**Background**

Schools, university labs and small workshops want to teach robotics and machine vision on an ordinary bench. They need a small six-axis robot arm with a gripper and a camera, supplied as a complete sorting kit from our catalogue. Students set it up, program it and later fit tools of their own. We expect to sell 1,200 kits a year.

**Goals**

- Find loose objects on the work surface from above, pick them up and sort them into four groups.
- Pick with the tool pointing straight down anywhere from 200 to 300 mm from the arm's vertical axis.
- Carry 1 kg at the tool flange, tool included. Sort objects of up to 100 g continuously through a lesson.
- Grasp objects up to 90 mm wide.
- Turn every joint at 100°/s or more, and return to a taught point within 1 mm.
- Run programs without a separate PC, with a screen, network and USB devices connected directly.
- Offer at least four digital inputs and four outputs at 24 V for the school's own sensors.

**Constraints**

- Bench area 600 x 750 mm and height 700 mm with the arm parked. The power supply and stop button may stand beside it.
- Whole kit, with supply and stop button, no more than 11 kg.
- Tool flange to ISO 9409-1-40-4-M6, with power and data available beside it.
- The arm runs on 24 V extra-low voltage from a mains supply of 360 W.
- One stop button, within the student's reach, takes power from all joints.
- No leads outside the arm for hands or objects to catch.
- Dry indoor rooms. The kit stands loose on the bench and must not tip with the arm stretched out and loaded.
- A teacher must be able to reach the electronics and take off the gripper with hand tools.

The designer's answer:

**What the shoulder has to hold**

I start with the arm stretched level. Three lengths make up the reach: 135 mm from shoulder (J2) to elbow (J3), 120 to the wrist (J4), and 95 on to the tool's axis (J6), 350 in all. I estimate the upper arm at 0.64 kg, forearm 0.42, wrist 0.28 and head 0.31. With 1 kg at 350 mm and the tool down, J2 holds about 0.69 kg m x 9.81 = 6.8 N m. With the gripper held out level it is about 7.6 N m.

A bus servo with 11.8 N m at stall moves that, but its continuous rating is a third of stall, 3.9 N m. Sorting light blocks I estimate 3.2 N m, which is within that, though over the far bins it nears 3.9. J3 has the same servo and holds about 4.3 N m. A servo rated for 7.6 N m would need twice the torque, for a load that J2 seldom holds. So full payload is short duty only, which stays open until the buyer answers; the controller must draw the arm in when a servo reports heat.

J1 carries no weight in torque. The stretched arm has about 0.22 kg m² about it, so 2.8 N m continuous gives 12.7 rad/s², and 120°/s comes in under 0.2 s. J4 and J5 hold about 2.2 and 1.8 N m with a level, loaded gripper, against 1.5 rated and 4.4 at stall: short duty again. J6 gets 3.4 N m at stall.

**Links side by side**

Picking at 200 mm settles the elbow. The wrist then stands about 84 mm out and 64 mm above J2, 106 mm away, and with links of 135 and 120 the elbow must fold 131°. If the links ran in one plane, joined by a fork, bodies of 34 and 30 mm radius at mid-length would need asin(34/67.5) + asin(30/60) = 60° between them, so the elbow would stop near 120°. I set the links beside each other instead, and J3 may turn 145°.

The offsets are 88.8 mm out to the upper arm, 86.8 back to the forearm and 86.8 out again. With the tool down, the payload therefore hangs in the upper arm's plane; it twists the forearm, but hardly the upper arm.

**Bearings outside the servos**

The simplest joint bolts each link to the servo's shaft. The serration's root is 7.2 mm across, so at J1 7.6 N m of tilt would give 7,600 / 36.6 mm³ = 208 MPa there, on the servo's own small bearings. Instead, two thin bearings sit back to back in a turned housing and carry a hollow hub: 30 x 42 x 7 at J1 to J3, 17 x 26 x 5 at the wrist. The large hub's neck, 27 mm outside and 22.5 inside, sees about 8 MPa. A ring nut preloads the large pair with about 450 N, which should keep it free of play up to 8 N m of tilt. That is only just above the static load at J1, and a hard start exceeds it. The wrist's pairs, at about 220 N, are good to some 2.3 N m; a loaded gripper held level to the side puts about 2.7 on J4's, which may then show play. Both sizes need more preload, worked out and then tested. The servo gives torque only.

The servo closes the hub's lower end, so a lead can't pass through the middle. The bus lead lies in a loose coil round each joint from J1 to J5, tied at both ends. At J1, J4 and J5 a steel pin meets the end of a track before the lead is taut. J6 has the same pin: without it, a runaway servo could wind the tool's lead round the head. J1's pin takes 8.3 N m / 24.25 mm = 342 N at stall.

**Metal carries, plastic covers**

Load-bearing moulded shells would creep under the bearing seats. Die-cast frames would need a die for every link, too many for 1,200 a year. I use 6061-T6: 6 mm plates, laser cut and then milled, for the long links, and pieces of angle for shoulder, wrist and head. The upper arm plate sees under 10 MPa at 7.6 N m, even through the screw holes at its root. Hubs, housings and flange are turned, with seats and threads masked from anodising.

The shells are PC-ABS, 2.5 mm thick. At this volume moulds are justified. Each link's shell carries the round collars and draws along them, and a cover closes its back. The head's halves part in the plane of both its axes, so its windows need no slides.

**A gripper that stays parallel, then gives**

One servo drives two geared links, 52 mm long, and outer links of equal length keep the fingers parallel. They open to 107 mm. At the continuous 1.1 N m each pad presses with 0.55 / 0.052 = 10.6 N at least. Holding 0.65 kg, the payload less a 350 g gripper, needs friction of 6.4 / 21.2 = 0.30, which soft ribbed rubber should give. The outer links hang on sprung knuckles. When an object up to 45 mm wide meets the fingers' heels, the knuckles yield up to 15° and the tips curl in round it. Links, fingers and mount are PA6-GF30, with reamed holes on steel pins.

**Base, board and wiring**

The base holds the J1 servo, a power board and a single-board computer, which both come out through a hatch at the back. Two eight-pole strips carry six inputs and six outputs. All seven servos stalled draw 21.8 A, and the rest up to 2 A; the bought 24 V, 15 A supply gives 22.5 A for 3 s, so the servos' current limits must come down. The stop button opens a relay and a transistor in the servos' rail, while the computer stays on.

The board is three acrylic panels, each 212.5 mm wide. With the loaded gripper held out level to the side, the centre of mass of the middle panel and all that stands on it lies about 120 mm from J1, and that panel ends at 106. It would tip alone. Dovetails and four steel plates under the seams make the three panels one foot. A slotted aluminium post and boom hold the camera above the picking plate.

**Putting it together**

Bearing units are built aside, then screwed to their plates from behind. The base is closed before the board is bolted under it. Each long link is built in its shell, bolted to the hub before it, plugged in and closed, so its servo can be reached by removing one cover. The gripper leaves its mount by four screws, through two slots in its back.

**Check against the brief**

- Finding objects from above: not shown. The camera's field at 565 mm must be worked out.
- Picking from 200 to 300 mm: met on the board. Geometry gives 165 to 353 mm at a block's height.
- Four groups: to be tested. With a block held 10 mm above the bins' rims, the wrist stands 146 mm above J2 and at most 209 out, so the tool reaches 317 mm. The two far bins' centres therefore lie 309 mm out; at 360 a block would land only in their near part.
- 1 kg at the flange: met for moving; missed for holding it stretched out for long. I ask the buyer: are short lifts enough, or should J2 to J5 get stronger, dearer servos?
- Continuous sorting of 100 g: to be tested for heat.
- Grasp 90 mm: met, 107.
- 100°/s: met at J1 and J6 by the servos' 120°/s; to be tested at J2 to J5. If 120 is without load, J2 keeps 120 x (1 - 3.2/11.8) = 87 with light blocks and 43 with 1 kg at full reach, and they need faster servos.
- Return within 1 mm: to be tested. One encoder count is 360°/4,096, or 0.54 mm at 350 mm. One each at J2 to J4 makes 1.0 before gear play, so finer encoders may be needed.
- Programs without a PC: met, with HDMI, network and USB sockets. At least four inputs and outputs: met, six each.
- Size: met, about 564 x 637.5 mm with the parked elbow leaning out behind, loose leads aside, and 607 high over the camera's screw.
- Mass: met by estimate, 8.75 kg.
- Flange: met in threads and pin's hole; pilot and rim still need their H7 and h8 limits. The gripper's mount needs 54 mm round its screws, but the flange keeps to the standard's 50, and the mount stands 2 mm over it. The hole is 6 H7, as 6.02 mm would be just over; the gripper's own pin is an h8 one, which slides in. Power and data beside it: met by the head's M8 socket. 24 V and 360 W: met.
- Stop: met, but there are no brakes. A resistor across the rail slows the arm as it sinks; it doesn't hold it. J2 to J5 all bear weight and need brakes that spring shut without power and can be released by hand; their room, mass and current have to be worked out.
- No outside leads: met from J1 to J5; missed at J6, where the tool's lead loops from head to gripper. Its sweep over ±165° must be tested. The lead must coil inside the head, as at J5, with a socket that turns with the flange; J6 may lose some more of its turn, and the head must grow longer to make room for the socket, which loads J4 and J5 more. The camera's lead, open between the post's straps, must go into a slot.
- No tipping: met at rest: stretched back, (0.78 kg m - 3.1 kg x 0.167 m) / 7 kg = 37 mm behind J1, and the board ends at 93; hard stops to be tested.
- Hand-tool access to electronics and gripper: met.

Two more weak spots are mine. J2 and J3 have no stop pins: if the controller fails, the links themselves meet. They need pins like J1's. And the stretched gripper reaches 500 mm from J1 while the camera's post stands at 411, so the controller must close a zone round post, boom and camera; if that fails, the arm can still hit them, and that blow must be worked out.

**A sinking arm and a loose lead**

The model that follows has neither the brakes nor the coiled tool lead yet. Both hold up its release, and so does the buyer's answer on holding 1 kg.

design.py (build123d, millimetres) builds the pieces and their assembly, and ends with product, the parts list, where each made piece names the folder of its shop programs. Its other words: bodies: what moves as one, the first standing still; joins: how the copies of a body hold; joints: a tree, each at 0 in the pose drawn; stops: copies that meet at the end of a range; loops: pins that close a linkage; couples: gears, screws, belts and cables; followers: pushed along until they touch; springs: their two ends; cables: drawn only; order: each copy with the way it comes from, and how far; show: about six seconds of the product at work; beside: lies by the product; yearly: how many are made in a year; spec: the ratings, loads, sizes and flows of such a product; drives: what moves each axis; tools: tool points with their payload; tolerances: datums, sizes and fits that matter, by piece. Part 1 of 4:

FILE: design.py
import functools
import math
from collections import namedtuple

from build123d import *


# ---- Axes
BOARD_T = 8
SHOULDER_H = 174  # mounting face to J2
UPPER_L = 135
FORE_L = 120
WRIST_OFFSET = 88.8  # J1 to J5, sideways; the upper arm stands out as far
FORE_OFFSET = 86.8  # forearm's centre line to the upper arm's and to J5
WRIST_L = 95
FLANGE_L = 65.5
POSE = dict(J1=-4, J2=-43, J3=97, J4=39, J5=-5, J6=0)  # from straight up
LIMIT = dict(J1=165, J2=135, J3=145, J4=148, J5=165, J6=165)  # the controller's. Straight back, the elbow meets the base's box first.

# ---- Screws: clearance holes, pitches. All that go into metal carry a locking patch.
CLEAR = {2: 2.4, 2.5: 2.9, 3: 3.4, 4: 4.5, 5: 5.5, 6: 6.6}
PITCH = {2: 0.4, 2.5: 0.45, 3: 0.5, 4: 0.7, 5: 0.8, 6: 1, 10: 0.75, 16: 1, 28: 1}
SINK = 2.24  # ISO 10642 head, in diameters
TAPPING_PILOT = 2.35  # at the mouth, for 2.9 screws
LEAD_IN, SMALL_LEAD_IN = 0.5, 0.3

# ---- Bus servos: output along +Z from the front face, tail toward -X
Servo = namedtuple("Servo", "nose tail width depth step plug_y mounts mount_m seat")  # seat: how far behind the front face the heads of its bolts lie
BIG = Servo(16, 46, 34, 40, 16, 6, [(x, y) for x in (12, -41) for y in (-12.5, 12.5)], 3, 30)
SMALL = Servo(12, 34, 28, 32, 6, 6, [(x, y) for x in (8.5, -29) for y in (-11, 11)], 2.5, 21.8)
MINI = Servo(10, 30, 20, 28, 8, 5, [(x, y) for x in (-14, -26) for y in (-7, 7)], 2, 0)  # tapped from the front
SERVO_STEP, SERVO_THREAD = 9, 7  # the back is stepped for the two bus sockets
SPLINE_D, SPLINE_ROOT, SPLINE_TEETH, SPLINE_L, SPLINE_PLAY = 8, 7.2, 18, 9, 0.05  # one tooth is double, so a hub goes on one way only
DISC_D, DISC_TOP, DISC_T, DISC_PILOT, DISC_PCD, DISC_M = 18, 6.5, 5, 6, 12, 2.5  # on the gripper's servo
PLUG, PLUG_IN = (14, 8.3, 6.9), 7  # bus plug, 2 x 2 poles at 3.0 pitch: long, wide, high

# ---- All six joints. Two bearings (C3), back to back on the housing's rib, carry the next link: a ring nut draws their inner rings
# toward the hub's shoulder, and is locked with compound; this preload holds all four rings along the axis. The servo gives torque only. Its spline slides
# into the hub by hand, in a removable retaining compound that fills the play, and so centres the case, which is then bolted down through clearance holes.
Bearing = namedtuple("Bearing", "d od b ring rib rib_bore shoulder")  # bore, outside, width, thickness of a ring; the housing's rib between the pair; the hub's shoulder
SEAT_GRIP, SEAT_PLAY = 0.01, 0.01  # M7 in the housing, k6 in the upper bearing, g6 in the lower one, which the nut moves. Seats, thread and spline are masked from anodising
Nut = namedtuple("Nut", "m od t")
NUT_SLOT, RUN_OUT = (2, 1.2), 1.8  # width and depth; where the hub's thread runs out, under the lower bearing
RECESS_T, PILOT_L, PILOT_PLAY = 1.5, 2, 0.04  # pilots of a housing in its plate, and of a hub in its link
SPIGOT_L = RECESS_T - 0.3
HUB_START, HUB_GAP = 1, 0.5  # above the servo's front face; between a hub's collar and the housing's top
DOWEL_D, DOWEL_L, DOWEL_GRIP, DOWEL_HOLE = 3, 8, 0.02, 3.03  # pressed into a hub, it clocks the link
TIE_SEAT, TIE_SEAT_W, TIE_DEPTH = 4.5, 3, 0.5  # the groove of a hub's tie, under the link

# ---- Hard stops of J1, J4 and J5, and of J6, whose lead is still to be tested. A steel pin under the hub's collar runs in a track in the housing's top, and meets its ends before the lead
# is taut. At stall it bears 350 N at J1 and 290 N at the wrist, under 40 MPa on the track's end. At J2 and J3 the links meet first.
Stop = namedtuple("Stop", "d r swing collar")  # the pin, its radius, degrees each way; the collar's diameter
J1_STOP, WRIST_STOP = Stop(4, 24.25, 170, 56), Stop(DOWEL_D, 15.5, 168, 36)
STOP_COLLAR_T, TRACK_DEPTH, TRACK_PLAY = 5, 3, 0.2

# ---- Large joint, J1 to J3, measured from the servo's front face
PLATE_T, PLATE_R = 6, 29
BEARING, NUT = Bearing(30, 42, 7, 2.1, 5, 38.5, 33), Nut(28, 34, 3)  # 61806. 2.5 N m on the nut gives 450 N, which keeps the pair tight to 8 N m of tilt
HOUSING_FIT = (-0.025, 0)  # ISO 286 M7, on the bearing's outside
BEARING_FOOT = 9
BEARING_TOP = BEARING_FOOT + 2 * BEARING.b + BEARING.rib
HOUSING_D, HOUSING_FLANGE, HOUSING_TUBE, HOUSING_SPIGOT, TRAY_T, TRAY_EDGE = 55, 7, 46, 44, 2, 0.8  # its smooth top is the tray of the lead's coil
HOUSING_PCD, HOUSING_TURNS = 49, (45, 140)  # its screws are spaced unevenly, so it goes on one way only
HUB_END, HUB_NOSE, HUB_BORE, HUB_NECK, HUB_COLLAR_T = 48.8, 16, 22.5, 27, 1.5  # the collar keeps the coil off the bearing
HUB_D, HUB_RIM, HUB_PCD, HUB_PILOT = 39, 7, 32, 26

# ---- Small joint, J4 to J6, measured from the top of its plate
SMALL_BEARING, SMALL_NUT = Bearing(17, 26, 5, 1.45, 3.5, 23.5, 19.5), Nut(16, 20, 3)  # 61803. 0.7 N m on the nut gives 220 N, which keeps the pair tight to 2.3 N m of tilt
CUP_FIT = (-0.021, 0)  # ISO 286 M7, on the bearing's outside
SMALL_FOOT = 0
SMALL_TOP = SMALL_FOOT + 2 * SMALL_BEARING.b + SMALL_BEARING.rib
CUP_D, CUP_FLANGE, CUP_TUBE, CUP_SPIGOT, CUP_HEAD_T = 42, 5, 29.5, 31, 4  # the bearing housing
CUP_SCREWS = [(x, side * y) for x, y in ((-16.5, 7), (15.5, 9)) for side in (-1, 1)]  # spaced unevenly too
SMALL_HOLE = 21  # in the plate
SMALL_HUB_D, SMALL_RIM, SMALL_BORE, SMALL_PCD, SMALL_PILOT, SMALL_THREAD = 27, 9.5, 8.5, 20, 11, 6
RIMS = [HUB_D] * 3 + [WRIST_STOP.collar, SMALL_HUB_D]  # of the hubs of J1 to J5

# ---- The bus lead's loose coil round each hub, tied down at both ends. From stop to stop its radius stays between 15.5 and 28 at J1
# (room: 15 to 33), between 16 and 24 at J2 and J3 (15 to 26), between 19.5 and 27 at J4 (19.5 to 27) and between 13 and 21 at J5 (11.3 to 23).
Coil = namedtuple("Coil", "start wrap r z0 z1")  # degrees and radius at mid-range; heights of its ends above the servo's front face
COILS = [Coil(0, 600, 20, 35.2, 39.5), Coil(118, 825, 19.5, 31.7, 39.5), Coil(118, 825, 19.5, 31.7, 39.5), Coil(113, 1110, 22.7, 12.7, 21.5), Coil(113, 740, 16, 25.7, 31.5)]
BIG_TIE, SMALL_TIE = (-24, -20), (-13, -10)  # where the lead is tied to a servo's side: x, z
TIE_W, TIE_T, TIE_HEAD, TIE_ARC = 2.5, 1, (5, 3.6), 22  # the lead slants through under a hub's tie, so many degrees each way

# ---- Link frames: the link runs along X, the next axis along +Z
BIG_FACE, FORE_FACE, SMALL_FACE = 17, 15, 13  # servo's front face above the link's centre line
UPPER_WAIST, FORE_WAIST, FORE_NOSE = 34, 26, 15
PLATE_ROOT, PLATE_EAR = 21, 10  # radius on the hub, which leaves the bus plug a way between plate and shell; width of the standoff's ear
UPPER_BOSSES, FORE_BOSSES = (50, 80), (48, 78)
STANDOFF_R, SMALL_STANDOFF_R = HOUSING_PCD / 2, 19
STANDOFF_L, SHORT_STANDOFF_L = 30, 20
STANDOFF_STUD, SHORT_STANDOFF_STUD = 5, 4  # they end short of the bearing housing, which covers their holes
BASE_PLATE_T, PILLAR_L = 7.94, 60
J1_FACE = BASE_PLATE_T + PILLAR_L
SHOULDER_FOOT = SHOULDER_H - J1_FACE - HUB_END
SHOULDER_W, SHOULDER_LEG = 46, 45
WRIST_FOOT, WRIST_W, WRIST_LEG, WRIST_T, WRIST_NOSE = 41, 28, 37, 5, 4.5
J4_HUB_L = FORE_OFFSET - FORE_FACE - PLATE_T - WRIST_FOOT  # above its plate
J5_HUB_L = WRIST_L - SMALL_FACE - WRIST_T - WRIST_FOOT
J4_DOWEL, J5_DOWEL = (-SMALL_PCD / 2, 0), (0, -SMALL_PCD / 2)
FLANGE_D, FLANGE_T, FLANGE_STEM, FLANGE_BORE, FLANGE_FLOOR = 50, 9, 25.5, 21.5, 3
FLANGE_PCD, FLANGE_PILOT, FLANGE_PILOT_L, FLANGE_DOWEL = 40, 25, 6, 6  # ISO 9409-1-40-4-M6
FLANGE_H = FLANGE_L - SMALL_FACE - WRIST_T

# ---- Shells: a body turned about X through rows (x, radius), and collars (x, radius, height, lipped) along +Z
WALL, DRAFT, END_DRAFT = 2.5, 1, 0.6
SHUT_OFF = 3  # degrees, where steel shuts on steel in a mould; the sides of the head's window and of the gripper's notches lean so
SEAM, BLEND = 0.8, 5
LIP_GAP, LIP_T, LIP_L = 0.6, 1.6, 2.6  # the lip that runs inside the next link
TONGUE_IN, TONGUE_T, TONGUE_H = 1.3, 1.18, 2  # between a shell and its cover
BOSS_D, WELL_D, WELL_BOSS_D, WELL_FLOOR, RIB_T = 6.2, 6.2, 9.4, 3, 1.5
BASE_H = 93.6
BALL_R, COLLAR_R, COLLAR_H = 37.5, 36.2, 44
NECK_R, J4_R, J5_R, J4_COLLAR_H, J5_COLLAR_H = BALL_R, 31, 27.4, 41, 48.6
Skin = namedtuple("Skin", "rows start end collars")
SHOULDER = Skin(((BASE_H + SEAM - SHOULDER_H, NECK_R), (0, BALL_R)), "open", "dome", ((0, COLLAR_R, COLLAR_H, True),))
UPPER = Skin(((0, BALL_R), (UPPER_L / 2, 34), (UPPER_L, BALL_R)), "dome", "dome", ((0, COLLAR_R, WRIST_OFFSET - COLLAR_H - SEAM, False), (UPPER_L, COLLAR_R, COLLAR_H, True)))
FORE = Skin(((0, BALL_R), (FORE_L / 2, 30), (FORE_L, 32.5)), "dome", "dome", ((0, COLLAR_R, FORE_OFFSET - COLLAR_H - SEAM, False), (FORE_L, J4_R, J4_COLLAR_H, True)))
WRIST = Skin(((J4_COLLAR_H + SEAM - FORE_OFFSET, J4_R), (0, 29.5)), "open", "dome", ((0, J5_R, J5_COLLAR_H, True),))
HEAD_TOP, HEAD_EDGE, HEAD_CROWN = 42, 2, 1.5
HEAD = Skin(((HEAD_EDGE - HEAD_TOP, 27.2), (12, 29), (FLANGE_L - FLANGE_T - SEAM, 27.4)), "flat", "open", ((0, J5_R, WRIST_L - J5_COLLAR_H - SEAM, False),))
SHOULDER_SCREWS = [(-46, y) for y in (-26.5, 26.5)]  # under plugs
SCREW_PLUG, SCREW_PLUG_Z, HEAD_PLUG_Z = (6.8, 4), -22.6, -17.5
UPPER_SCREWS = [(UPPER_L / 2, y) for y in (-25, 25)]
FORE_SCREWS = [(FORE_L / 2, y) for y in (-22.5, 22.5)]
WRIST_SCREWS = [(-27, y) for y in (-21, 21)]
HEAD_SCREWS = [(x, z) for x, half in ((-30, 18), (46, 18.5)) for z in (-half, half)]
CRADLE, CABLE_GAP = 2.2, 10  # fingers that hold a frame in its shells

# ---- Head fittings
MODULE_W, MODULE_T, MODULE_KEY = 24, 11.5, 21  # 5 x 5 LED controller
HEAD_BOARD = (36, 26, 1.6)
PIN_PITCH, PIN_SQUARE, PIN_DRILL, PIN_BODY, PIN_TAIL, PIN_REACH = 2.54, 0.64, 1, 2.5, 3, 6  # the two headers that carry the module
Row = namedtuple("Row", "x pins")
SIGNAL_ROW, SUPPLY_ROW = Row(-4 * PIN_PITCH, 5), Row(4 * PIN_PITCH, 4)  # they differ, so the module goes on one way only
MODULE_PINS = [(row.x, (k - (row.pins - 1) / 2) * PIN_PITCH) for row in (SIGNAL_ROW, SUPPLY_ROW) for k in range(row.pins)]
HEAD_BOARD_X = WALL + MODULE_T + PIN_BODY - HEAD_TOP
SOCKET_X, SOCKET_SEAT, SOCKET_M, SOCKET_BORE, SOCKET_OUT, SOCKET_IN = -15, 28.6, 10, 6.5, 4, 7  # M8 snap-in socket
NUT_T, PLUG_REACH, PLUG_BOOT = 2, 10, 22

# ---- Base, measured from the mounting face
DRUM = ((58.5, 0), (56.4, 82), (39.5, 89), (NECK_R, BASE_H))
DRUM_ROUND, NECK_ROUND = 8, 3
BOX_L, BOX_W, BOX_H, BOX_CORNER, BOX_EDGE = 95, 100, 83, 6, 4
BOX_SEAM, ROOF_MARK = (-40, 1.2, 0.6), (-80, -18.5, 4, 0.4)  # between box and drum: x, width, depth; in the roof: x, y, diameter, depth
BASE_PLAY = 0.4
HATCH_X, HATCH_SEAM = -90, 0.4  # the box's back comes off, and both boards come out through it
RIM_LIFT = 0.7  # the rims of housing and hatch stay clear of the board, so that the bolts clamp the base plate alone
VENT_W, VENT_PITCH, VENT_COUNT, VENT_ROWS = 2.5, 6, 13, ((10, 20), (56, 69))
BASE_BOLTS = [(x, y) for x in (15, -75) for y in (-38, 38)]
BASE_DOWELS, BASE_DOWEL, BASE_DOWEL_HOLE = [(x, 0) for x in (40, -80)], (6, 12), 6.1  # pressed into the base plate, they set it on the board
PILLARS = [(x, y) for x in (-24, 36) for y in (-27, 27)]
BASE_SCREWS = [(x, y) for x in (-22, 22) for y in (-40, 40)]
J1_PLATE_R, J1_PLATE_BACK = 51, 33
RACK_X, RACK_T, RACK_W, RACK_H, RACK_FOOT, RACK_R = -40, 1.9, 86, 72, 24, 2  # bracket of the boards
CLINCH = (4.2, 0.9, 6.3, 1.5)  # M2.5 self-clinching nut: shank and body
RACK_SCREWS = [(RACK_X - 16, y) for y in (-20, 20)]
POWER_BOARD, POWER_Z = (90, 67, 1.6), 45.5
POWER_LIFT, COMPUTER_LIFT = 6, 35
POWER_NOTCH, RACK_WINDOW, BUS_Z = (12, 12), (24, 10), 21  # the way of the bus lead
COMPUTER, COMPUTER_AT = (85, 56, 1.5), (1, 5.5)  # single-board computer, on the power board's axes
STACK_HOLES = [(COMPUTER_AT[0] - COMPUTER[0] / 2 + 3.5 + x, COMPUTER_AT[1] + y) for x in (0, 58) for y in (-24.5, 24.5)]  # 58 x 49
PROCESSOR_AT, PROCESSOR, FAN = (-13, -4.5), (15, 15, 2.4), (25, 10)
GPIO_AT, GPIO_COLUMNS, GPIO_KEYS, GPIO_PLUG_L = (-10, -24.5), 20, (17, 28), 14  # the 40-pin header; these two pins are cropped and their holes in the plug blocked
USB, USB_Y = (17, 13.2, 15.6), (19, 1)
LAN, LAN_Y = (21, 15.6, 13.6), -17.75
HDMI, HDMI_AT, HDMI_PLUG = (7, 7.5, 3), [(x, 24) for x in (-16.5, -3)], (12, 8)  # two micro-HDMI sockets under a notch in the roof
PORT_OUT, WINDOW_PLAY = 2.5, 0.5
STRIP_PITCH, STRIP_POLES, STOP_POLES, HEADER_H, HEADER_L = 3.5, 8, 2, 7.3, 9
STRIP_Y, STOP_Y, INLET_Y = 11.5, -10, -13.5
INLET_BODY, INLET_OUT, INLET_H, INLET_D, INLET_DEPTH = (17.4, 15, 15.4), 1, 8, 10, 8  # four-pin power DIN
INLET_HOLE, INLET_LEGS = 1.6, ((-14.6, -2.9), (-14.6, 2.9), (-11, 2.5), (-11, -2.5), (-5, -7.5), (-5, 7.5))  # four pins and the shield's two tabs
SUPPLY_PLUG_D, SUPPLY_PLUG_L = 14.5, 42
PLUG_GRIP = 0.02  # every plug in its socket
ROCKER_AT, ROCKER_CUT = (-69, 55), (19.2, 13)

# ---- Gripper: X across the fingers, -Y out from the flange, +Z toward its socket
MOUNT_D, MOUNT_H, MOUNT_FLOOR, MOUNT_WELL, MOUNT_NOSE = 54, 17, 4, 11, (30, 38)  # wider than the flange, for the wells of its screws
MOUNT_PIN, MOUNT_PIN_L, MOUNT_PIN_SEAT, MOUNT_PIN_BOSS = (0, FLANGE_PCD / 2), 12, FLANGE_DOWEL - 0.03, (10.2, 7)  # the locating pin of ISO 9409-1
TONGUE, TONGUE_RIBS, TONGUE_CHANNELS = (27.4, 4.2, 18), 10, ((-7.5, 7), (0, 3), (7.5, 7))  # the mount's tongue, its depth over the ribs, x and width between them
GRIP_W, GRIP_END, GRIP_FRONT, GRIP_BACK, GRIP_SLOT, GRIP_WALL = 64, 85, 39, 19, 5.5, 2
GRIP_CHIN, GRIP_CORNER, GRIP_EDGE, GRIP_NOTCH = 6, 11, 4, (13, 55.9, 13.6)  # the floor of each notch is its knuckle's second stop
FRAME_Z, FRAME_T, FRAME_W, FRAME_NECK, FRAME_EAR, FRAME_SPAN = 5, 3.04, 54, 28, 9, (19.5, 53, 79)
GEAR_M, GEAR_N, GEAR_KEPT, BACKLASH = 1.25, 24, 7, 0.25
INNER_PIVOT = Vector(GEAR_M * GEAR_N / 2, -66)
OUTER_PIVOT = Vector(39, -45)
# A pinch at the pads presses each knuckle onto the frame, so the pads stay square. An object up to 45 across that lies at the palm meets the fingers' heels, above
# their inner pins, and turns the knuckles against their springs: the tips lean in and hold it against the palm.
KNUCKLE_PIVOT, KNUCKLE_DOWEL = Vector(19, -39), 40
LINK_L, LINK_T, LINK_WEB, LINK_RIM, LINK_BOW, ROOT_R, EYE_R = 52, 8, 3, 2.2, 3.5, 8.5, 5
LINK_HOLLOW = 3  # of the inner links' inner edges, so that the heels meet the work first
SHUT, GRIP_TRAVEL, YIELD = -5.5, 75, 15  # degrees: link when shut, its travel (to 107 between the pads), a knuckle's travel
SWING = Vector(0, -LINK_L).rotate(Axis.Z, SHUT)
INNER_PIN, OUTER_PIN = INNER_PIVOT + SWING, OUTER_PIVOT + SWING
PIN_D, PIN_HOLE, PIN_HEAD, PIN_HEAD_T, PIN_GROOVE, PIN_END, ECLIP_T = 3.95, 4, 7, 1.2, 3.2, 1.2, 0.6
PIVOT_HOLE, IDLER_SEAT = 4.03, 3.97  # a dowel turns in the one and is pressed into the other
IDLER_HUB = 12  # behind the links' plane
FINGER_W, FINGER_GAP, KNUCKLE_W, KNUCKLE_GAP, FORK_X, FORK_DRAFT = 14, 8.4, 26, 20.4, 42, 0.6
FINGER_FILLET, RIB_FILLET = 1.4, 1  # inside corners: between a finger's cheeks and its back, and along the front cover's ribs
PAD_X, PAD_T, PAD_SPAN, PAD_PLUG = 0.1, 2, (128, 164), 2
PAD_HEEL, PAD_RIB = 103, (1, 0.8, 4)  # two horns cover the heel; ribs (width, height, pitch) in 40 Shore A take up the pins' play
FINGER = ((2.1, -165), (7.5, -164), (12, -138), (19, -122), (43, -98), (33.5, -88), (19, -100.8), (2.1, -101.5))
FINGER_ROOM = ((0, -162.5), (5.2, -162), (9.6, -137.3), (17, -120.4), (33, -104.4), (50, -104), (50, -80), (0, -80))
KNUCKLE = ((FRAME_NECK / 2, -18.6), (28, -19.6), (41, -28), (46.5, -41), (44.5, -51.5), (27, -52.5), (FRAME_NECK / 2, -41.5))  # its mould shuts along the lower edge, which therefore leans
KNUCKLE_ROOM = ((0, -21.8), (27, -22.4), (39, -29.8), (43.3, -39.5), (50, -39.7), (50, -60), (0, -60))
SPRING_X, SPRING_Y, SPRING_D, SPRING_WIRE, SPRING_L, SPRING_FREE, SPRING_COILS = 16, -47.5, 5, 0.4, 13, 18, 7
SPRING_PEG, SPRING_PAD = (3, 2.6), 2.5  # length and width of the pegs; thickness of the knuckle's seat
MOUNT_SCREW_X, MOUNT_SCREW_Y = 7.5, (-24.5, -31)  # reached through two slots in the back cover, so the gripper comes off closed
MOUNT_SCREWS = [(side * MOUNT_SCREW_X, y) for side in (-1, 1) for y in MOUNT_SCREW_Y]
FRONT_SCREWS = [(x, -49) for x in (-4.5, 4.5)]
BACK_SCREWS = [(x, -42) for x in (-8.5, 8.5)]
GRIP_SOCKET, GRIP_DIMPLE = (0, -31), (7, 0.3)

# ---- Kit
KIT_L, KIT_W, KIT_H, KIT_BACK, KIT_CORNER = 521, 637.5, 600, 93, 5
WASHER = (25, 4)  # countersunk, under the board. Each bolt clamps the acrylic itself, however thick the sheet: at 3 N m with 2.5 kN, 5.5 MPa
BOLT_RECESS = (WASHER[0] + 1, WASHER[1] + 0.2)
DOVETAIL, DOVETAIL_PITCH = (24, 34, 16), 180  # neck, head, depth
DOVETAIL_PLAY = 0.2
JOINER, JOINER_R, JOINER_PITCH, JOINER_HOLES = (30, 100, 2.66), 6, 260, (15, 40)  # two plates under each seam make the board one foot; their screws from the seam
JOINER_PLAY, JOINER_POCKET = 0.3, 2.8
INSERT, JOINER_INSERT = (6, 7), (4, 3)  # heat-set: M5 under the post's brackets, M3 over the plates
POST_X, PROFILE, PROFILE_R, PROFILE_BORE, BOOM_L = 411, 25, 1.5, 5, 124
CAP_T, CAP_EDGE = 3, 0.5  # the cap over the post's sawn end
CAP_PEG, CAP_GRIP = 8, 0.04  # its ribbed peg in the profile's bore
SLOT = ((3.1, 12.5), (3.1, 10.5), (6, 10.5), (6, 8), (3.5, 5.5))  # slot 6
CORNER_L, CORNER_W, CORNER_T, CORNER_HOLE, CORNER_LAND = 34, 24, 3.5, 20, 2.5
CAMERA, CAMERA_TAB, CAMERA_SCREW = (52, 42, 24), (38, 4), 26
STRAP_W, STRAP_T, STRAP_Z, STRAP_X = 20, 1.5, (85, 485), 334
DUCT_SLIT = 3  # the lead is pressed in through it
DUCT, DUCT_R, DUCT_FRONT, DUCT_SIDE = (12, 8, 1), 2, (406, -290, -80), (-311, -85, 385)
BIN, BIN_WALL, BIN_DRAFT, BIN_RIM, BIN_MOUTH = (150, 96, 62), 2, 2, 3, (26, 38, 6)
BIN_RIBS, BIN_RIB_PAIR, BIN_HOOK = (-16, 44), 5, (6, 8)  # the lip behind, by which it hangs on a rail: reach and depth
BINS = [(58, -251), (215, -222), (28, 250), (215, 222)]  # centres within 317 of J1, the reach with a block above the rims
PICK, PICK_T, PICK_AT = 180, 2, (258, -12)
BLOCK, BLOCK_AT = 50, (276, -36)
STOP_BOX, STOP_CORNER, STOP_AT = (68, 27, 53, 92), 5, (58, 368)  # side; heights of base, lid and head
STOP_TURNS, STOP_LEAD_Z = 3, 17  # its lead, wound round it
ADAPTER, ADAPTER_AT = (85, 190, 40), (-146, 180)
BUS_D, LEAD_D, WIRE_D, FAN_LEAD_D = 3, 4, 2, 1.2

UP = (Align.CENTER, Align.CENTER, Align.MIN)
DOWN = (Align.CENTER, Align.CENTER, Align.MAX)
FLIP = Rot(180, 0, 0)


def slope(degrees):
    return math.tan(math.radians(degrees))


def ring_of(pcd):
    """Four holes on a bolt circle, between the axes."""
    side = pcd / 2 * math.sqrt(0.5)
    return [(x, y) for x in (-side, side) for y in (-side, side)]


def at(points, z=0, dx=0):
    return [Pos(x + dx, y, z) for x, y in points]


def frame(origin=(0, 0, 0), x=(1, 0, 0), z=(0, 0, 1)):
    return Location(Plane(origin, x_dir=x, z_dir=z))


def turned(*outline):
    """A solid turned about Z from (radius, z) corners; a third number chamfers that corner."""
    with BuildPart() as part:
        with BuildSketch(Plane.XZ) as section:
            Polygon(*[p[:2] for p in outline], align=None)
            for r, z, size in (p for p in outline if len(p) > 2):
                chamfer(section.vertices().sort_by_distance((r, z, 0))[0], size)
        revolve(axis=Axis.Z)
    return part.part


def post(d, z0, z1, grow=0.5):
    """A moulded post or core pin, d across at z0, that grows toward z1 by its draft."""
    return turned((0, z0), (d / 2, z0), (d / 2 + abs(z1 - z0) * slope(grow), z1), (0, z1))


def block(x0, x1, y0, y1, z0, z1, grow=0):
    """A rectangular rib or pocket that starts at z0 and grows toward z1 by its draft."""
    with BuildPart() as part:
        for z, more in ((z0, 0), (z1, 2 * abs(z1 - z0) * slope(grow))):
            with BuildSketch(Plane(((x0 + x1) / 2, (y0 + y1) / 2, z))):
                Rectangle(abs(x1 - x0) + more, abs(y1 - y0) + more)
        if grow:
            loft(ruled=True)
        else:
            extrude(part.pending_faces[0], z1 - z0, dir=(0, 0, 1))
    return part.part


# ================================================================ Shells of the arm


def half_outline(skin, inset):
    """One side of a link's outline, so far inside its surface; an inner one runs past an open end."""
    rows = [(x, r - inset) for x, r in skin.rows]
    with BuildSketch() as outline:
        with BuildLine():
            tips = []
            for k, how, way in ((0, skin.start, -1), (-1, skin.end, 1)):
                x, r = rows[k]
                if how == "dome":
                    tips.append((x + way * r, 0))
                    RadiusArc(rows[k], tips[-1], way * r)
                elif how == "open":
                    rows[k] = (x + way * inset, r)
                    tips.append((rows[k][0], 0))
                    Line(rows[k], tips[-1])
                else:
                    top = x + way * (HEAD_EDGE - HEAD_CROWN - inset)
                    rows[k] = (top - way * HEAD_EDGE, r)
                    tips.append((top + way * HEAD_CROWN, 0))
                    RadiusArc(rows[k], (top, r - HEAD_EDGE), way * HEAD_EDGE)
                    Line((top, r - HEAD_EDGE), tips[-1])
            if len({r for _, r in rows}) > 1:
                Spline(rows, tangents=((1, 0), (1, 0)))
            else:
                Line(*rows)
            Line(*tips)
        make_face()
    return outline.sketch


@functools.cache
def skin_of(skin, inset=0, side=1):
    """A link's body on the collars' side (1), on the cover's side (-1) or all round (0)."""
    with BuildPart() as body:
        revolve(half_outline(skin, inset), Axis.X, 180 * side or 360)
        if side >= 0:
            spine, collars = body.part, []
            for x, r, high, lipped in skin.collars:
                top = high + (inset and (-inset if lipped else 1))
                cone = post(2 * (r - inset + (high - top) * slope(DRAFT)), top, 0, DRAFT)
                collars.append(cone.moved(Location((x, 0, 0), (0, 0, 0 if x else 180))))
            add(spine + collars, mode=Mode.REPLACE)
            fillet([e for e in new_edges(spine, *collars, combined=body.part) if e.geom_type != GeomType.LINE and 1 < e.center().Z < BALL_R], BLEND + inset)
    return body.part


def rim(skin, inset, depth, short):
    """The link's outline as a slab under the parting, which stops so far short of an open end."""
    first, last = skin.rows[0][0], skin.rows[-1][0]
    with BuildPart() as slab:
        with BuildSketch():
            add(half_outline(skin, inset))
            mirror(about=Plane.XZ)
        extrude(amount=depth, dir=(0, 0, -1))
        add(block(first + (short if skin.start == "open" else -2 * BALL_R), last + 2 * BALL_R, -2 * BALL_R, 2 * BALL_R, -5, 5), mode=Mode.INTERSECT)
    return slab.part


def lip(r, high):
    root = r - WALL - LIP_GAP
    return turned((root - LIP_T - 1, high - 1), (root, high - 1), (root - (LIP_L + 1) * slope(DRAFT), high + LIP_L, 0.4), (root - LIP_T - 1, high + LIP_L))


def lip_bore(r, high):
    return post(2 * (r - WALL - LIP_GAP - LIP_T), high + LIP_L, high - 2 * WALL, DRAFT)


def end_draft(x, way):
    """What lies beyond an open end that faces that way along X; the end leans back from the parting."""
    back = x - way * 2 * BALL_R * slope(END_DRAFT)
    with BuildPart() as beyond:
        with BuildSketch(Plane.XZ):
            Polygon((x, 0), (back, 2 * BALL_R), (x + way * WALL, 2 * BALL_R), (x + way * WALL, -2 * BALL_R), (back, -2 * BALL_R), align=None)
        extrude(amount=2 * BALL_R, both=True)
    return beyond.part


def wall_at(skin, x, y):
    """How far the inside of the wall lies from the parting."""
    r = half_outline(skin, WALL).intersect(Edge.make_line((x, 0), (x, BALL_R)))[0].length
    return math.sqrt(r * r - y * y)


def cradle(x, half, face):
    """A rib at x whose two fingers hold the foot of a bracket; the bus lead passes between them."""
    way = math.copysign(1, face)
    with BuildPart() as rib:
        add(block(x - RIB_T / 2, x + RIB_T / 2, -half - CRADLE, half + CRADLE, face - way * CRADLE, way * BALL_R, 0.6))
        add(block(x - 5, x + 5, -half, half, 0, face), mode=Mode.SUBTRACT)
        add(block(x - 5, x + 5, -CABLE_GAP / 2, CABLE_GAP / 2, 0, way * 2 * BALL_R, -0.6), mode=Mode.SUBTRACT)
    return rib.part


def screw_boss(y, way, d):
    """A boss at y that stands on the parting, tied to the wall beside it."""
    with BuildPart() as boss:
        with Locations((0, y)):
            add(post(d, 0, way * BALL_R, 0.6))
        add(block(-RIB_T / 2, RIB_T / 2, y, math.copysign(BALL_R, y), way * (TONGUE_H + 1), way * BALL_R, 0.6))
    return boss.part


def pilot_hole(mouth, end):
    return post(TAPPING_PILOT, mouth, end, -0.55)


def screw_well(z):
    """The recess of a screw whose boss ends at z, open to the outside of a cover."""
    return turned((0, z + 1), (CLEAR[3] / 2, z + 1), (CLEAR[3] / 2, z - WELL_FLOOR), (WELL_D / 2, z - WELL_FLOOR), (WELL_D / 2 + 2 * BALL_R * slope(0.6), z - 2 * BALL_R), (0, z - 2 * BALL_R))


def link_shell(skin, screws, plate_bosses=(), ribs=()):
    """The half of a link that carries its collars."""
    with BuildPart() as shell:
        add(skin_of(skin))
        with BuildPart(mode=Mode.PRIVATE) as room:
            add(skin_of(skin, WALL))
            add([screw_boss(y, 1, BOSS_D).moved(Pos(x, 0)) for x, y in screws], mode=Mode.SUBTRACT)
            add([post(BOSS_D, z, 2 * BALL_R, 0.6).moved(Pos(x, 0)) for x, z in plate_bosses] + list(ribs), mode=Mode.SUBTRACT)
        add(room.part, mode=Mode.SUBTRACT)
        if skin.start == "open":
            add(end_draft(skin.rows[0][0], -1), mode=Mode.SUBTRACT)
        for x, r, high, lipped in skin.collars:
            if lipped:
                with Locations((x, 0)):
                    add(lip(r, high))
                    add(lip_bore(r, high), mode=Mode.SUBTRACT)
        add(rim(skin, TONGUE_IN, TONGUE_H, 4) - rim(skin, TONGUE_IN + TONGUE_T, TONGUE_H + 1, 3))
        for x, y, z, into_wall in [(x, y, 0, 0) for x, y in screws] + [(x, 0, z, 0.4 * WALL) for x, z in plate_bosses]:
            with Locations((x, y)):
                add(pilot_hole(z - 1, wall_at(skin, x, abs(y) + 1) + into_wall), mode=Mode.SUBTRACT)
    return shell.part


def cover_wells(screws, standoffs):
    return [screw_well(z).moved(Pos(x, y)) for x, y, z in [(x, y, 0) for x, y in screws] + [(x, 0, z) for x, z in standoffs]]


def link_cover(skin, screws, standoffs, ribs=()):
    """The back of a link: screwed to its shell at the sides, and to standoffs on the frame at the ends."""
    with BuildPart() as cover:
        add(skin_of(skin, 0, -1))
        add(rim(skin, TONGUE_IN - 0.1, TONGUE_H + 0.2, 3.5), mode=Mode.SUBTRACT)
        add(skin_of(skin, WALL, -1), mode=Mode.SUBTRACT)
        if skin.start == "open":
            add(end_draft(skin.rows[0][0], -1), mode=Mode.SUBTRACT)
        with BuildPart(mode=Mode.PRIVATE) as inside:
            add([screw_boss(y, -1, WELL_BOSS_D).moved(Pos(x, 0)) for x, y in screws])
            add([post(WELL_BOSS_D, z, -BALL_R, 0.6).moved(Pos(x, 0)) for x, z in standoffs] + list(ribs))
            add(skin_of(skin, WALL / 2, -1), mode=Mode.INTERSECT)
        add(inside.part)
        add(cover_wells(screws, standoffs), mode=Mode.SUBTRACT)
    return cover.part


SHOULDER_STANDOFFS = [(STANDOFF_R, BIG_FACE - STANDOFF_L)]
UPPER_STANDOFFS = [(x, BIG_FACE - STANDOFF_L) for x in (-STANDOFF_R, UPPER_L + STANDOFF_R)]
FORE_STANDOFFS = [(x, FORE_FACE - STANDOFF_L) for x in (-STANDOFF_R, FORE_L + SMALL_STANDOFF_R)]
WRIST_STANDOFFS = [(SMALL_STANDOFF_R, SMALL_FACE - SHORT_STANDOFF_L)]


def make_shoulder_shell():
    return link_shell(SHOULDER, SHOULDER_SCREWS, ribs=[cradle(PLATE_T / 2 - SHOULDER_FOOT, SHOULDER_W / 2, BIG_FACE + PLATE_T)])


def make_shoulder_cover():
    return link_cover(SHOULDER, SHOULDER_SCREWS, SHOULDER_STANDOFFS, [cradle(PLATE_T / 2 - SHOULDER_FOOT, SHOULDER_W / 2, BIG_FACE + PLATE_T - SHOULDER_LEG)])


def make_upper_arm_shell():
    return link_shell(UPPER, UPPER_SCREWS, [(x, BIG_FACE + PLATE_T) for x in UPPER_BOSSES])


def make_upper_arm_cover():
    return link_cover(UPPER, UPPER_SCREWS, UPPER_STANDOFFS)


def make_forearm_shell():
    return link_shell(FORE, FORE_SCREWS, [(x, FORE_FACE + PLATE_T) for x in FORE_BOSSES])


def make_forearm_cover():
    return link_cover(FORE, FORE_SCREWS, FORE_STANDOFFS)


def make_wrist_shell():
    return link_shell(WRIST, WRIST_SCREWS, ribs=[cradle(WRIST_T / 2 - WRIST_FOOT, WRIST_W / 2, SMALL_FACE + WRIST_T)])


def make_wrist_cover():
    return link_cover(WRIST, WRIST_SCREWS, WRIST_STANDOFFS, [cradle(WRIST_T / 2 - WRIST_FOOT, WRIST_W / 2, SMALL_FACE + WRIST_T - WRIST_LEG)])


# The head parts in the plane of both its axes: in its halves J6 lies along X, and the collar along -Y.
HEAD_HALVES = Rot(90, 0, 0)
HEAD_SOCKET = frame((SOCKET_X, 0, 0), z=(0, 1, 0))


def head_body(inset, way):
    with BuildPart() as half:
        add(skin_of(HEAD, inset, 0), rotation=(90, 0, 0))
        split(bisect_by=Plane.XY, keep=Keep.TOP if way > 0 else Keep.BOTTOM)
    return half.part


def head_openings(way):
    """The window of the LED module, and the seat of the tool socket with its hole."""
    key = MODULE_KEY / 2 + 0.1
    seat = turned((0, SOCKET_SEAT - 2 * WALL), (7, SOCKET_SEAT - 2 * WALL), (7, SOCKET_SEAT - WALL), (SOCKET_M / 2 + 0.1, SOCKET_SEAT - WALL), (SOCKET_M / 2 + 0.1, SOCKET_SEAT), (0, SOCKET_SEAT))
    return [block(-HEAD_TOP - 1, WALL + HEAD_CROWN + 1 - HEAD_TOP, -key, key, way * key, -way, SHUT_OFF), seat.moved(HEAD_SOCKET)]


def head_half(way):
    back, front, side = SMALL_FACE - SMALL.depth, SMALL_FACE + WRIST_T, way * WRIST_W / 2
    wide, high, thick = HEAD_BOARD
    with BuildPart() as half:
        add(head_body(0, way))
        add(head_body(WALL, way), mode=Mode.SUBTRACT)
        add([end_draft(HEAD.rows[-1][0], 1), end_draft(HEAD.collars[0][2], 1).rotate(Axis.Z, -90)], mode=Mode.SUBTRACT)
        with BuildPart(mode=Mode.PRIVATE) as inside:
            start = side - way * CRADLE  # a cross of ribs holds the J6 servo, its bracket and its bearing housing
            add(block(back - CRADLE, front + CUP_FLANGE + CRADLE, -RIB_T / 2, RIB_T / 2, start, way * BALL_R, 0.6))
            add(block(-RIB_T / 2, RIB_T / 2, WRIST_T - WRIST_FOOT + 0.2, SMALL.nose + CRADLE, start, way * BALL_R, 0.6))
            add(block(back, front, -SMALL.tail, SMALL.nose, 0, side), mode=Mode.SUBTRACT)
            add([block(front - RECESS_T, front + CUP_FLANGE, -5, 5, 0, way * (CUP_D / 2 + 0.2)), block(front, 2 * front, -5, 5, 0, way * (CUP_D / 2 - CRADLE))], mode=Mode.SUBTRACT)
            for y in (-high / 3, high / 3):  # slotted ribs hold the board
                add(block(HEAD_BOARD_X - CRADLE, HEAD_BOARD_X + thick + CRADLE, y - RIB_T / 2, y + RIB_T / 2, way * (wide / 2 - CRADLE), way * BALL_R, 0.6))
            add(block(HEAD_BOARD_X, HEAD_BOARD_X + thick + 0.1, -high / 2, high / 2, 0, way * wide / 2), mode=Mode.SUBTRACT)
            with Locations(*HEAD_SCREWS):
                add(post(BOSS_D if way > 0 else WELL_BOSS_D, 0, way * BALL_R, 0.6))
            add(head_body(WALL / 2, way), mode=Mode.INTERSECT)
        add(inside.part)
        with BuildPart(mode=Mode.PRIVATE) as pad:  # a flat for the socket's nut
            with Locations(HEAD_SOCKET):
                add(turned((0, SOCKET_SEAT - WALL), (8.5, SOCKET_SEAT - WALL), (7, SOCKET_SEAT), (0, SOCKET_SEAT)))
            split(bisect_by=Plane.XY, keep=Keep.TOP if way > 0 else Keep.BOTTOM)
        add(pad.part)
        add(head_openings(way), mode=Mode.SUBTRACT)
        for x, y in HEAD_SCREWS:  # one half's bosses enter the other's
            with Locations((x, y)):
                add(post(BOSS_D - 1, 0, -1, -2) if way > 0 else post(BOSS_D - 0.9, -1.1, 0, 2), mode=Mode.ADD if way > 0 else Mode.SUBTRACT)
                add(pilot_hole(-1, wall_at(HEAD, x, abs(y) + 1)) if way > 0 else screw_well(0), mode=Mode.SUBTRACT)
    return half.part


def make_head_shell():
    return head_half(1)


def make_head_cover():
    return head_half(-1)


# ================================================================ Base

POWER = frame((RACK_X - RACK_T - POWER_LIFT, 0, POWER_Z), x=(0, -1, 0), z=(-1, 0, 0))  # the power board, parts toward the back
COMPUTER_PLACE = POWER * Pos(*COMPUTER_AT, POWER_BOARD[2] + COMPUTER_LIFT)  # its parts face the power board
ROCKER = Pos(ROCKER_AT[0], BOX_W / 2, 0) * Rot(DRAFT, 0, 0) * frame((0, 0, ROCKER_AT[1]), x=(0, 0, 1), z=(0, 1, 0))


def header_w(poles):
    return poles * STRIP_PITCH + 1.4


@functools.cache
def base_body(inset):
    """The drum with the connector box behind it."""
    low = -2 * WALL
    (r0, _), (r1, z1), (r2, z2), (r3, z3) = DRUM
    with BuildPart() as body:
        with BuildSketch(Plane.XZ) as section:
            Polygon((low, low), (r0 - low * (r0 - r1) / z1, low), (r1, z1), (r2, z2), (r3, z3), (low, z3), align=None)
            for corner, r in (((r1, z1, 0), DRUM_ROUND), ((r2, z2, 0), NECK_ROUND)):
                fillet(section.vertices().sort_by_distance(corner)[0], r)
            if inset:
                offset(amount=-inset, kind=Kind.INTERSECTION)
            Rectangle(2 * r0, 2 * z3, align=(Align.MIN, Align.MIN), mode=Mode.INTERSECT)
        revolve(axis=Axis.Z)
        with BuildPart(mode=Mode.PRIVATE) as box:
            with BuildSketch():
                with Locations((-BOX_L / 2, 0)):
                    RectangleRounded(BOX_L - 2 * inset, BOX_W - 2 * inset, BOX_CORNER - inset)
            extrude(amount=BOX_H - inset, taper=DRAFT)
            fillet(box.edges().group_by(Axis.Z)[-1], BOX_EDGE - inset)
        add(box.part)
    return body.part


def base_windows(side):
    """Openings in the side of the box toward -Y (-1) or +Y (1), from its inside outward."""
    inner, outer, play, top = -side * (BOX_W / 2 - 2 * WALL), -side * BOX_W, WINDOW_PLAY, POWER_BOARD[2]
    cut = lambda y, wide, z0, z1: block(y - wide / 2 - play, y + wide / 2 + play, z0 - play, z1 + play, inner, outer, DRAFT).moved(frame(x=(0, 1, 0), z=(1, 0, 0)))
    windows = [cut(STRIP_Y, header_w(STRIP_POLES), top, top + HEADER_H).moved(POWER)]
    if side > 0:
        long, wide = ROCKER_CUT
        return windows + [cut(STOP_Y, header_w(STOP_POLES), top, top + HEADER_H).moved(POWER), block(-long / 2, long / 2, -wide / 2, wide / 2, -WALL - 0.5, BOX_W / 2, 1.5).moved(ROCKER)]
    windows += [cut(y, size[1], -size[2], 0).moved(COMPUTER_PLACE) for y, size in ((USB_Y[0], USB), (USB_Y[1], USB), (LAN_Y, LAN))]
    return windows + [post(SUPPLY_PLUG_D + 2 * play, inner, outer, DRAFT).moved(POWER * frame((0, INLET_Y, top + INLET_H), x=(0, 1, 0), z=(1, 0, 0)))]


def roof_notch():
    """Over the computer's display sockets, and open toward the hatch."""
    far, near = ((COMPUTER_PLACE * Pos(x, y, -HDMI[2] / 2)).position for x, y in HDMI_AT)
    wide, thick = HDMI_PLUG
    return block(-BOX_L, near.X + thick / 2, near.Y - wide / 2, far.Y + wide / 2, BOX_H - 2 * WALL, BOX_H + 1)


def box_seams():
    x, wide, deep = BOX_SEAM
    with BuildPart() as seams:
        add([block(x - wide / 2, x + wide / 2, side * (NECK_R - 2), side * BOX_W, 0, BOX_H) for side in (-1, 1)])
        add(base_body(deep), mode=Mode.SUBTRACT)
    return list(seams.solids())


def base_wells():
    return [screw_well(0).moved(place * FLIP) for place in at(BASE_SCREWS, J1_FACE + PLATE_T)]


def hatch_plane(ahead=0):
    """Where the hatch meets the housing; it leans forward by the housing's draft."""
    return Plane((HATCH_X + ahead, 0, 0), x_dir=(0, 1, 0), z_dir=(1, 0, -slope(END_DRAFT)))


COMPUTER_BACK = [POWER * p for p in at(STACK_HOLES, POWER_BOARD[2] + COMPUTER_LIFT + COMPUTER[2])]
COMPUTER_SEATS, HATCH_SEATS = COMPUTER_BACK[1:3], COMPUTER_BACK[::3]  # one diagonal each


def make_base_hatch():
    with BuildPart() as hatch:
        add(base_body(0))
        add(base_body(WALL), mode=Mode.SUBTRACT)
        split(bisect_by=hatch_plane(), keep=Keep.BOTTOM)
        split(bisect_by=Plane.XY.offset(RIM_LIFT), keep=Keep.TOP)
        with BuildPart(mode=Mode.PRIVATE) as bosses:
            add([post(WELL_BOSS_D - 0.4, 0, 4 * WALL, DRAFT).moved(seat) for seat in HATCH_SEATS])
            add(base_body(WALL / 2), mode=Mode.INTERSECT)
        add(bosses.part)
        add([screw_well(0).moved(seat * FLIP) for seat in HATCH_SEATS], mode=Mode.SUBTRACT)
        with BuildSketch(Plane.YZ.offset(HATCH_X)):
            for low, high in VENT_ROWS:
                with Locations((0, (low + high) / 2)):
                    with GridLocations(VENT_PITCH, 0, VENT_COUNT, 1):
                        SlotOverall(high - low, VENT_W, rotation=90)
        extrude(amount=-3 * WALL, mode=Mode.SUBTRACT)
    return hatch.part


def make_base_housing():
    with BuildPart() as housing:
        add(base_body(0))
        with BuildPart(mode=Mode.PRIVATE) as room:
            add(base_body(WALL))
            with Locations(*BASE_SCREWS):
                add(post(WELL_BOSS_D, J1_FACE + PLATE_T, BASE_H, DRAFT), mode=Mode.SUBTRACT)
        add(room.part, mode=Mode.SUBTRACT)
        add(lip(NECK_R, BASE_H))
        add(lip_bore(NECK_R, BASE_H), mode=Mode.SUBTRACT)
        add(base_wells() + base_windows(-1) + base_windows(1) + box_seams() + [roof_notch()], mode=Mode.SUBTRACT)
        add(drilled([ROOF_MARK[:2]], ROOF_MARK[2], BOX_H - ROOF_MARK[3], BOX_H), mode=Mode.SUBTRACT)
        split(bisect_by=hatch_plane(HATCH_SEAM), keep=Keep.TOP)
        split(bisect_by=Plane.XY.offset(RIM_LIFT), keep=Keep.TOP)
    return housing.part


# ================================================================ Frames and joints


def sunk_holes(points, m, z, depth):
    """Countersunk holes for ISO 10642 screws whose heads are flush at z."""
    hole = turned((0, 1), (SINK * m / 2, 1), (SINK * m / 2, 0), (CLEAR[m] / 2, (CLEAR[m] - SINK * m) / 2), (CLEAR[m] / 2, -depth), (0, -depth))
    return [hole.moved(place) for place in at(points, z)]


def drilled(points, d, z0, z1):
    return [post(d, z0, z1, 0).moved(place) for place in at(points)]


def sunk_from_below(points, m, depth):
    """The same with the heads flush under z = 0."""
    return [hole.moved(FLIP) for hole in sunk_holes([(x, -y) for x, y in points], m, 0, depth)]


def bore(d, z0, z1, lead_in=LEAD_IN):
    """A pilot bore with a lead-in at z0."""
    way = math.copysign(lead_in, z1 - z0)
    return turned((0, z0), (d / 2 + lead_in, z0), (d / 2, z0 + way), (d / 2, z1), (0, z1))


def ring(inner, outer, z0, z1, edge=None):
    return turned(*[(d / 2, z, *[edge] * bool(edge)) for d, z in ((inner, z0), (outer, z0), (outer, z1), (inner, z1))])


HOUSING_SCREWS = [(p.X, p.Y) for turn in HOUSING_TURNS for p in (Vector(HOUSING_PCD / 2, 0).rotate(Axis.Z, side * turn) for side in (-1, 1))]

def big_seat():
    """What a plate on z = 0 loses for a large servo behind it and the bearing housing on it."""
    return [bore(HOUSING_SPIGOT, PLATE_T, PLATE_T - RECESS_T, SMALL_LEAD_IN), *drilled([(0, 0)], HUB_NOSE + 2, 0, PLATE_T), *drilled(BIG.mounts, BIG.mount_m, 0, PLATE_T), *sunk_from_below(HOUSING_SCREWS, 3, PLATE_T)]


def small_seat(thick):
    return [bore(CUP_SPIGOT, thick, thick - RECESS_T, SMALL_LEAD_IN), *drilled([(0, 0)], SMALL_HOLE, 0, thick), *drilled(SMALL.mounts, SMALL.mount_m, 0, thick), *sunk_from_below(CUP_SCREWS, 2.5, thick)]


HUB_DOWEL = (HUB_PCD / 2, 0)


def hub_seat():
    """What a plate on z = 0 loses for the large hub that stands on it."""
    return [bore(HUB_PILOT, PLATE_T, 0), *drilled(ring_of(HUB_PCD), CLEAR[3], 0, PLATE_T), *drilled([HUB_DOWEL], DOWEL_HOLE, 0, PLATE_T)]


def base_plate_outline():
    with BuildSketch() as outline:
        Circle(DRUM[0][0] - WALL - BASE_PLAY - 0.2)
        with Locations((-BOX_L / 2, 0)):
            RectangleRounded(BOX_L - 2 * (WALL + BASE_PLAY), BOX_W - 2 * (WALL + BASE_PLAY), BOX_CORNER)
        fillet([v for v in outline.vertices() if -BOX_L / 2 < v.X < 0], 8)
    return outline.sketch


def make_base_plate():
    with BuildPart() as plate:
        extrude(base_plate_outline(), BASE_PLATE_T)
        for points, d in ((BASE_BOLTS, 6), (PILLARS, 4), (RACK_SCREWS, 3), (BASE_DOWELS, BASE_DOWEL[0] - DOWEL_GRIP)):
            add(drilled(points, d, 0, BASE_PLATE_T), mode=Mode.SUBTRACT)
    return plate.part


def j1_plate_outline():
    with BuildSketch() as outline:
        Circle(J1_PLATE_R)
        with Locations((J1_PLATE_BACK, 0)):
            Rectangle(J1_PLATE_R, 3 * J1_PLATE_R, align=(Align.MIN, Align.CENTER), mode=Mode.SUBTRACT)
        fillet([v for v in outline.vertices() if abs(v.Y) > 1], 5)
    return outline.sketch


J1_PILLARS = [(-x, y) for x, y in PILLARS]  # the J1 servo lies with its tail to the front


def make_j1_plate():
    with BuildPart() as plate:
        extrude(j1_plate_outline(), PLATE_T)
        add(big_seat() + drilled(J1_PILLARS, CLEAR[4], 0, PLATE_T) + drilled(BASE_SCREWS, 3, 0, PLATE_T), mode=Mode.SUBTRACT)
    return plate.part


def plate_root():
    """A long link's end on its hub, with the ear of a standoff."""
    with BuildSketch() as root:
        Circle(PLATE_ROOT)
        SlotOverall(PLATE_R, PLATE_EAR, align=(Align.MAX, Align.CENTER))
        fillet([v for v in root.vertices() if -PLATE_ROOT < v.X < 0], 3)
    return root.sketch


def upper_plate_outline():
    with BuildSketch() as outline:
        add(plate_root())
        with Locations((UPPER_L, 0)):
            Circle(PLATE_R)
        Rectangle(UPPER_L, UPPER_WAIST, align=(Align.MIN, Align.CENTER))
        fillet([v for v in outline.vertices() if abs(v.Y) > 1 and v.X > 0], 10)
    return outline.sketch


def make_upper_arm_plate():
    with BuildPart() as plate:
        extrude(upper_plate_outline(), PLATE_T)
        add(hub_seat(), mode=Mode.SUBTRACT)
        with Locations((UPPER_L, 0)):
            add(big_seat(), mode=Mode.SUBTRACT)
        add(drilled([(x, 0) for x in UPPER_BOSSES], CLEAR[3], 0, PLATE_T) + drilled([(x, 0) for x, _ in UPPER_STANDOFFS], 3, 0, PLATE_T), mode=Mode.SUBTRACT)
    return plate.part


def fore_plate_outline():
    start, end = FORE_L + SMALL.mounts[-1][0] - FORE_NOSE, FORE_L + SMALL_STANDOFF_R + WRIST_NOSE
    with BuildSketch() as outline:
        add(plate_root())
        Rectangle(FORE_L, FORE_WAIST, align=(Align.MIN, Align.CENTER))
        fillet([v for v in outline.vertices() if abs(v.Y) > 1 and 0 < v.X < FORE_L / 2], 10)
        with Locations(((start + end) / 2, 0)):
            SlotOverall(end - start, 2 * FORE_NOSE)
        fillet([v for v in outline.vertices() if abs(abs(v.Y) - FORE_WAIST / 2) < 0.01 and v.X > FORE_L / 2], 10)
    return outline.sketch


def make_forearm_plate():
    with BuildPart() as plate:
        extrude(fore_plate_outline(), PLATE_T)
        add(hub_seat(), mode=Mode.SUBTRACT)
        with Locations((FORE_L, 0)):
            add(small_seat(PLATE_T), mode=Mode.SUBTRACT)
        add(drilled([(x, 0) for x in FORE_BOSSES], CLEAR[3], 0, PLATE_T) + drilled([(x, 0) for x, _ in FORE_STANDOFFS], 3, 0, PLATE_T), mode=Mode.SUBTRACT)
    return plate.part


def bracket_outline(foot, wide, tip, r):
    """The long leg of an angle bracket, with its end rounded."""
    with BuildSketch() as outline:
        with Locations((-foot, 0)):
            Rectangle(foot + tip, wide, align=(Align.MIN, Align.CENTER))
        fillet(outline.vertices().group_by(Axis.X)[-1], r)
    return outline.sketch


SHOULDER_OUTLINE = (SHOULDER_FOOT, SHOULDER_W, PLATE_R, 16)
WRIST_OUTLINE = (WRIST_FOOT, WRIST_W, SMALL_STANDOFF_R + WRIST_NOSE, 12)
SHOULDER_SOLE = frame((PLATE_T - SHOULDER_FOOT, 0, -BIG_FACE), x=(0, 1, 0), z=(-1, 0, 0))  # inside of the short leg, on the J1 axis
WRIST_SOLE = frame((WRIST_T - WRIST_FOOT, 0, -SMALL_FACE), x=(0, 0, 1), z=(1, 0, 0))


def make_shoulder_bracket():
    with BuildPart() as bracket:
        extrude(bracket_outline(*SHOULDER_OUTLINE), PLATE_T)
        add(block(-SHOULDER_FOOT, PLATE_T - SHOULDER_FOOT, -SHOULDER_W / 2, SHOULDER_W / 2, PLATE_T - SHOULDER_LEG, 0))
        add(big_seat() + drilled([(STANDOFF_R, 0)], 3, 0, PLATE_T), mode=Mode.SUBTRACT)
        with Locations(SHOULDER_SOLE):
            add(hub_seat(), mode=Mode.SUBTRACT)
    return bracket.part


def make_wrist_bracket():
    with BuildPart() as bracket:
        extrude(bracket_outline(*WRIST_OUTLINE), WRIST_T)
        add(block(-WRIST_FOOT, WRIST_T - WRIST_FOOT, -WRIST_W / 2, WRIST_W / 2, WRIST_T - WRIST_LEG, 0))
        add(small_seat(WRIST_T) + drilled([(SMALL_STANDOFF_R, 0)], 3, 0, WRIST_T), mode=Mode.SUBTRACT)
        with Locations(WRIST_SOLE):
            add([*sunk_holes(ring_of(SMALL_PCD), 3, 0, WRIST_T), bore(SMALL_PILOT, -WRIST_T, 0), *drilled([J4_DOWEL], DOWEL_HOLE, 0, -WRIST_T)], mode=Mode.SUBTRACT)
    return bracket.part


def bearing_seats(b, end, top):
    """A housing's inside, from its spigot's end up: two seats, and the rib between them."""
    seat, rib, upper = (b.od - SEAT_GRIP) / 2, b.rib_bore / 2, top - b.b
    return [(seat, end, SMALL_LEAD_IN), (seat, upper - b.rib), (rib, upper - b.rib), (rib, upper), (seat, upper), (seat, top, SMALL_LEAD_IN)]


def housing_foot(spigot, d, z):
    """A housing's outside, from its spigot's end to its foot, which stands at z."""
    return [((spigot - PILOT_PLAY) / 2, z - SPIGOT_L, SMALL_LEAD_IN), ((spigot - PILOT_PLAY) / 2, z), (d / 2, z, 0.3)]


def track_end(stop):
    """Degrees from +X to the centres of the track's round ends."""
    return stop.swing - math.degrees(TRACK_PLAY / stop.r)


def stop_track(stop, top):
    with BuildPart() as track:
        with BuildSketch(Plane.XY.offset(top)):
            SlotArc(Edge.make_circle(stop.r, start_angle=-track_end(stop), end_angle=track_end(stop)), stop.d + 2 * TRACK_PLAY)
        extrude(amount=TRACK_DEPTH, dir=(0, 0, -1))
    return track.part


HOUSING_INSIDE, HOUSING_OUTSIDE = bearing_seats(BEARING, PLATE_T - SPIGOT_L, BEARING_TOP), housing_foot(HOUSING_SPIGOT, HOUSING_D, PLATE_T)
HOUSING_WAIST, J1_HOUSING_WAIST = ((HOUSING_TUBE, PLATE_T + HOUSING_FLANGE, BEARING_TOP - head) for head in (TRAY_T, TRAY_T + TRACK_DEPTH))


def large_housing(waist):
    with BuildPart() as housing:
        add(turned(*HOUSING_OUTSIDE, (HOUSING_D / 2, BEARING_TOP, TRAY_EDGE), *HOUSING_INSIDE[::-1]))
        add(ring(waist[0], 2 * HOUSING_D, *waist[1:]), mode=Mode.SUBTRACT)
        add(drilled(HOUSING_SCREWS, 3, PLATE_T, PLATE_T + HOUSING_FLANGE), mode=Mode.SUBTRACT)
    return housing.part


def make_bearing_housing():
    return large_housing(HOUSING_WAIST)


def make_j1_bearing_housing():
    with BuildPart() as housing:
        add(large_housing(J1_HOUSING_WAIST))
        add(stop_track(J1_STOP, BEARING_TOP), mode=Mode.SUBTRACT)
    return housing.part


CUP_INSIDE, CUP_OUTSIDE = bearing_seats(SMALL_BEARING, -SPIGOT_L, SMALL_TOP), housing_foot(CUP_SPIGOT, CUP_D, 0)
CUP_WAIST = (CUP_TUBE, CUP_FLANGE, SMALL_TOP - CUP_HEAD_T)


def make_wrist_bearing_housing():
    """J4 to J6 have the same one."""
    head = WRIST_STOP.collar / 2
    with BuildPart() as housing:
        add(turned(*CUP_OUTSIDE, (CUP_D / 2, CUP_FLANGE, 0.3), (head, CUP_FLANGE), (head, SMALL_TOP, 0.3), *CUP_INSIDE[::-1]))
        add(ring(CUP_TUBE, 2 * CUP_D, *CUP_WAIST[1:]), mode=Mode.SUBTRACT)
        add([stop_track(WRIST_STOP, SMALL_TOP), *drilled(CUP_SCREWS, 2.5, 0, CUP_FLANGE)], mode=Mode.SUBTRACT)
    return housing.part
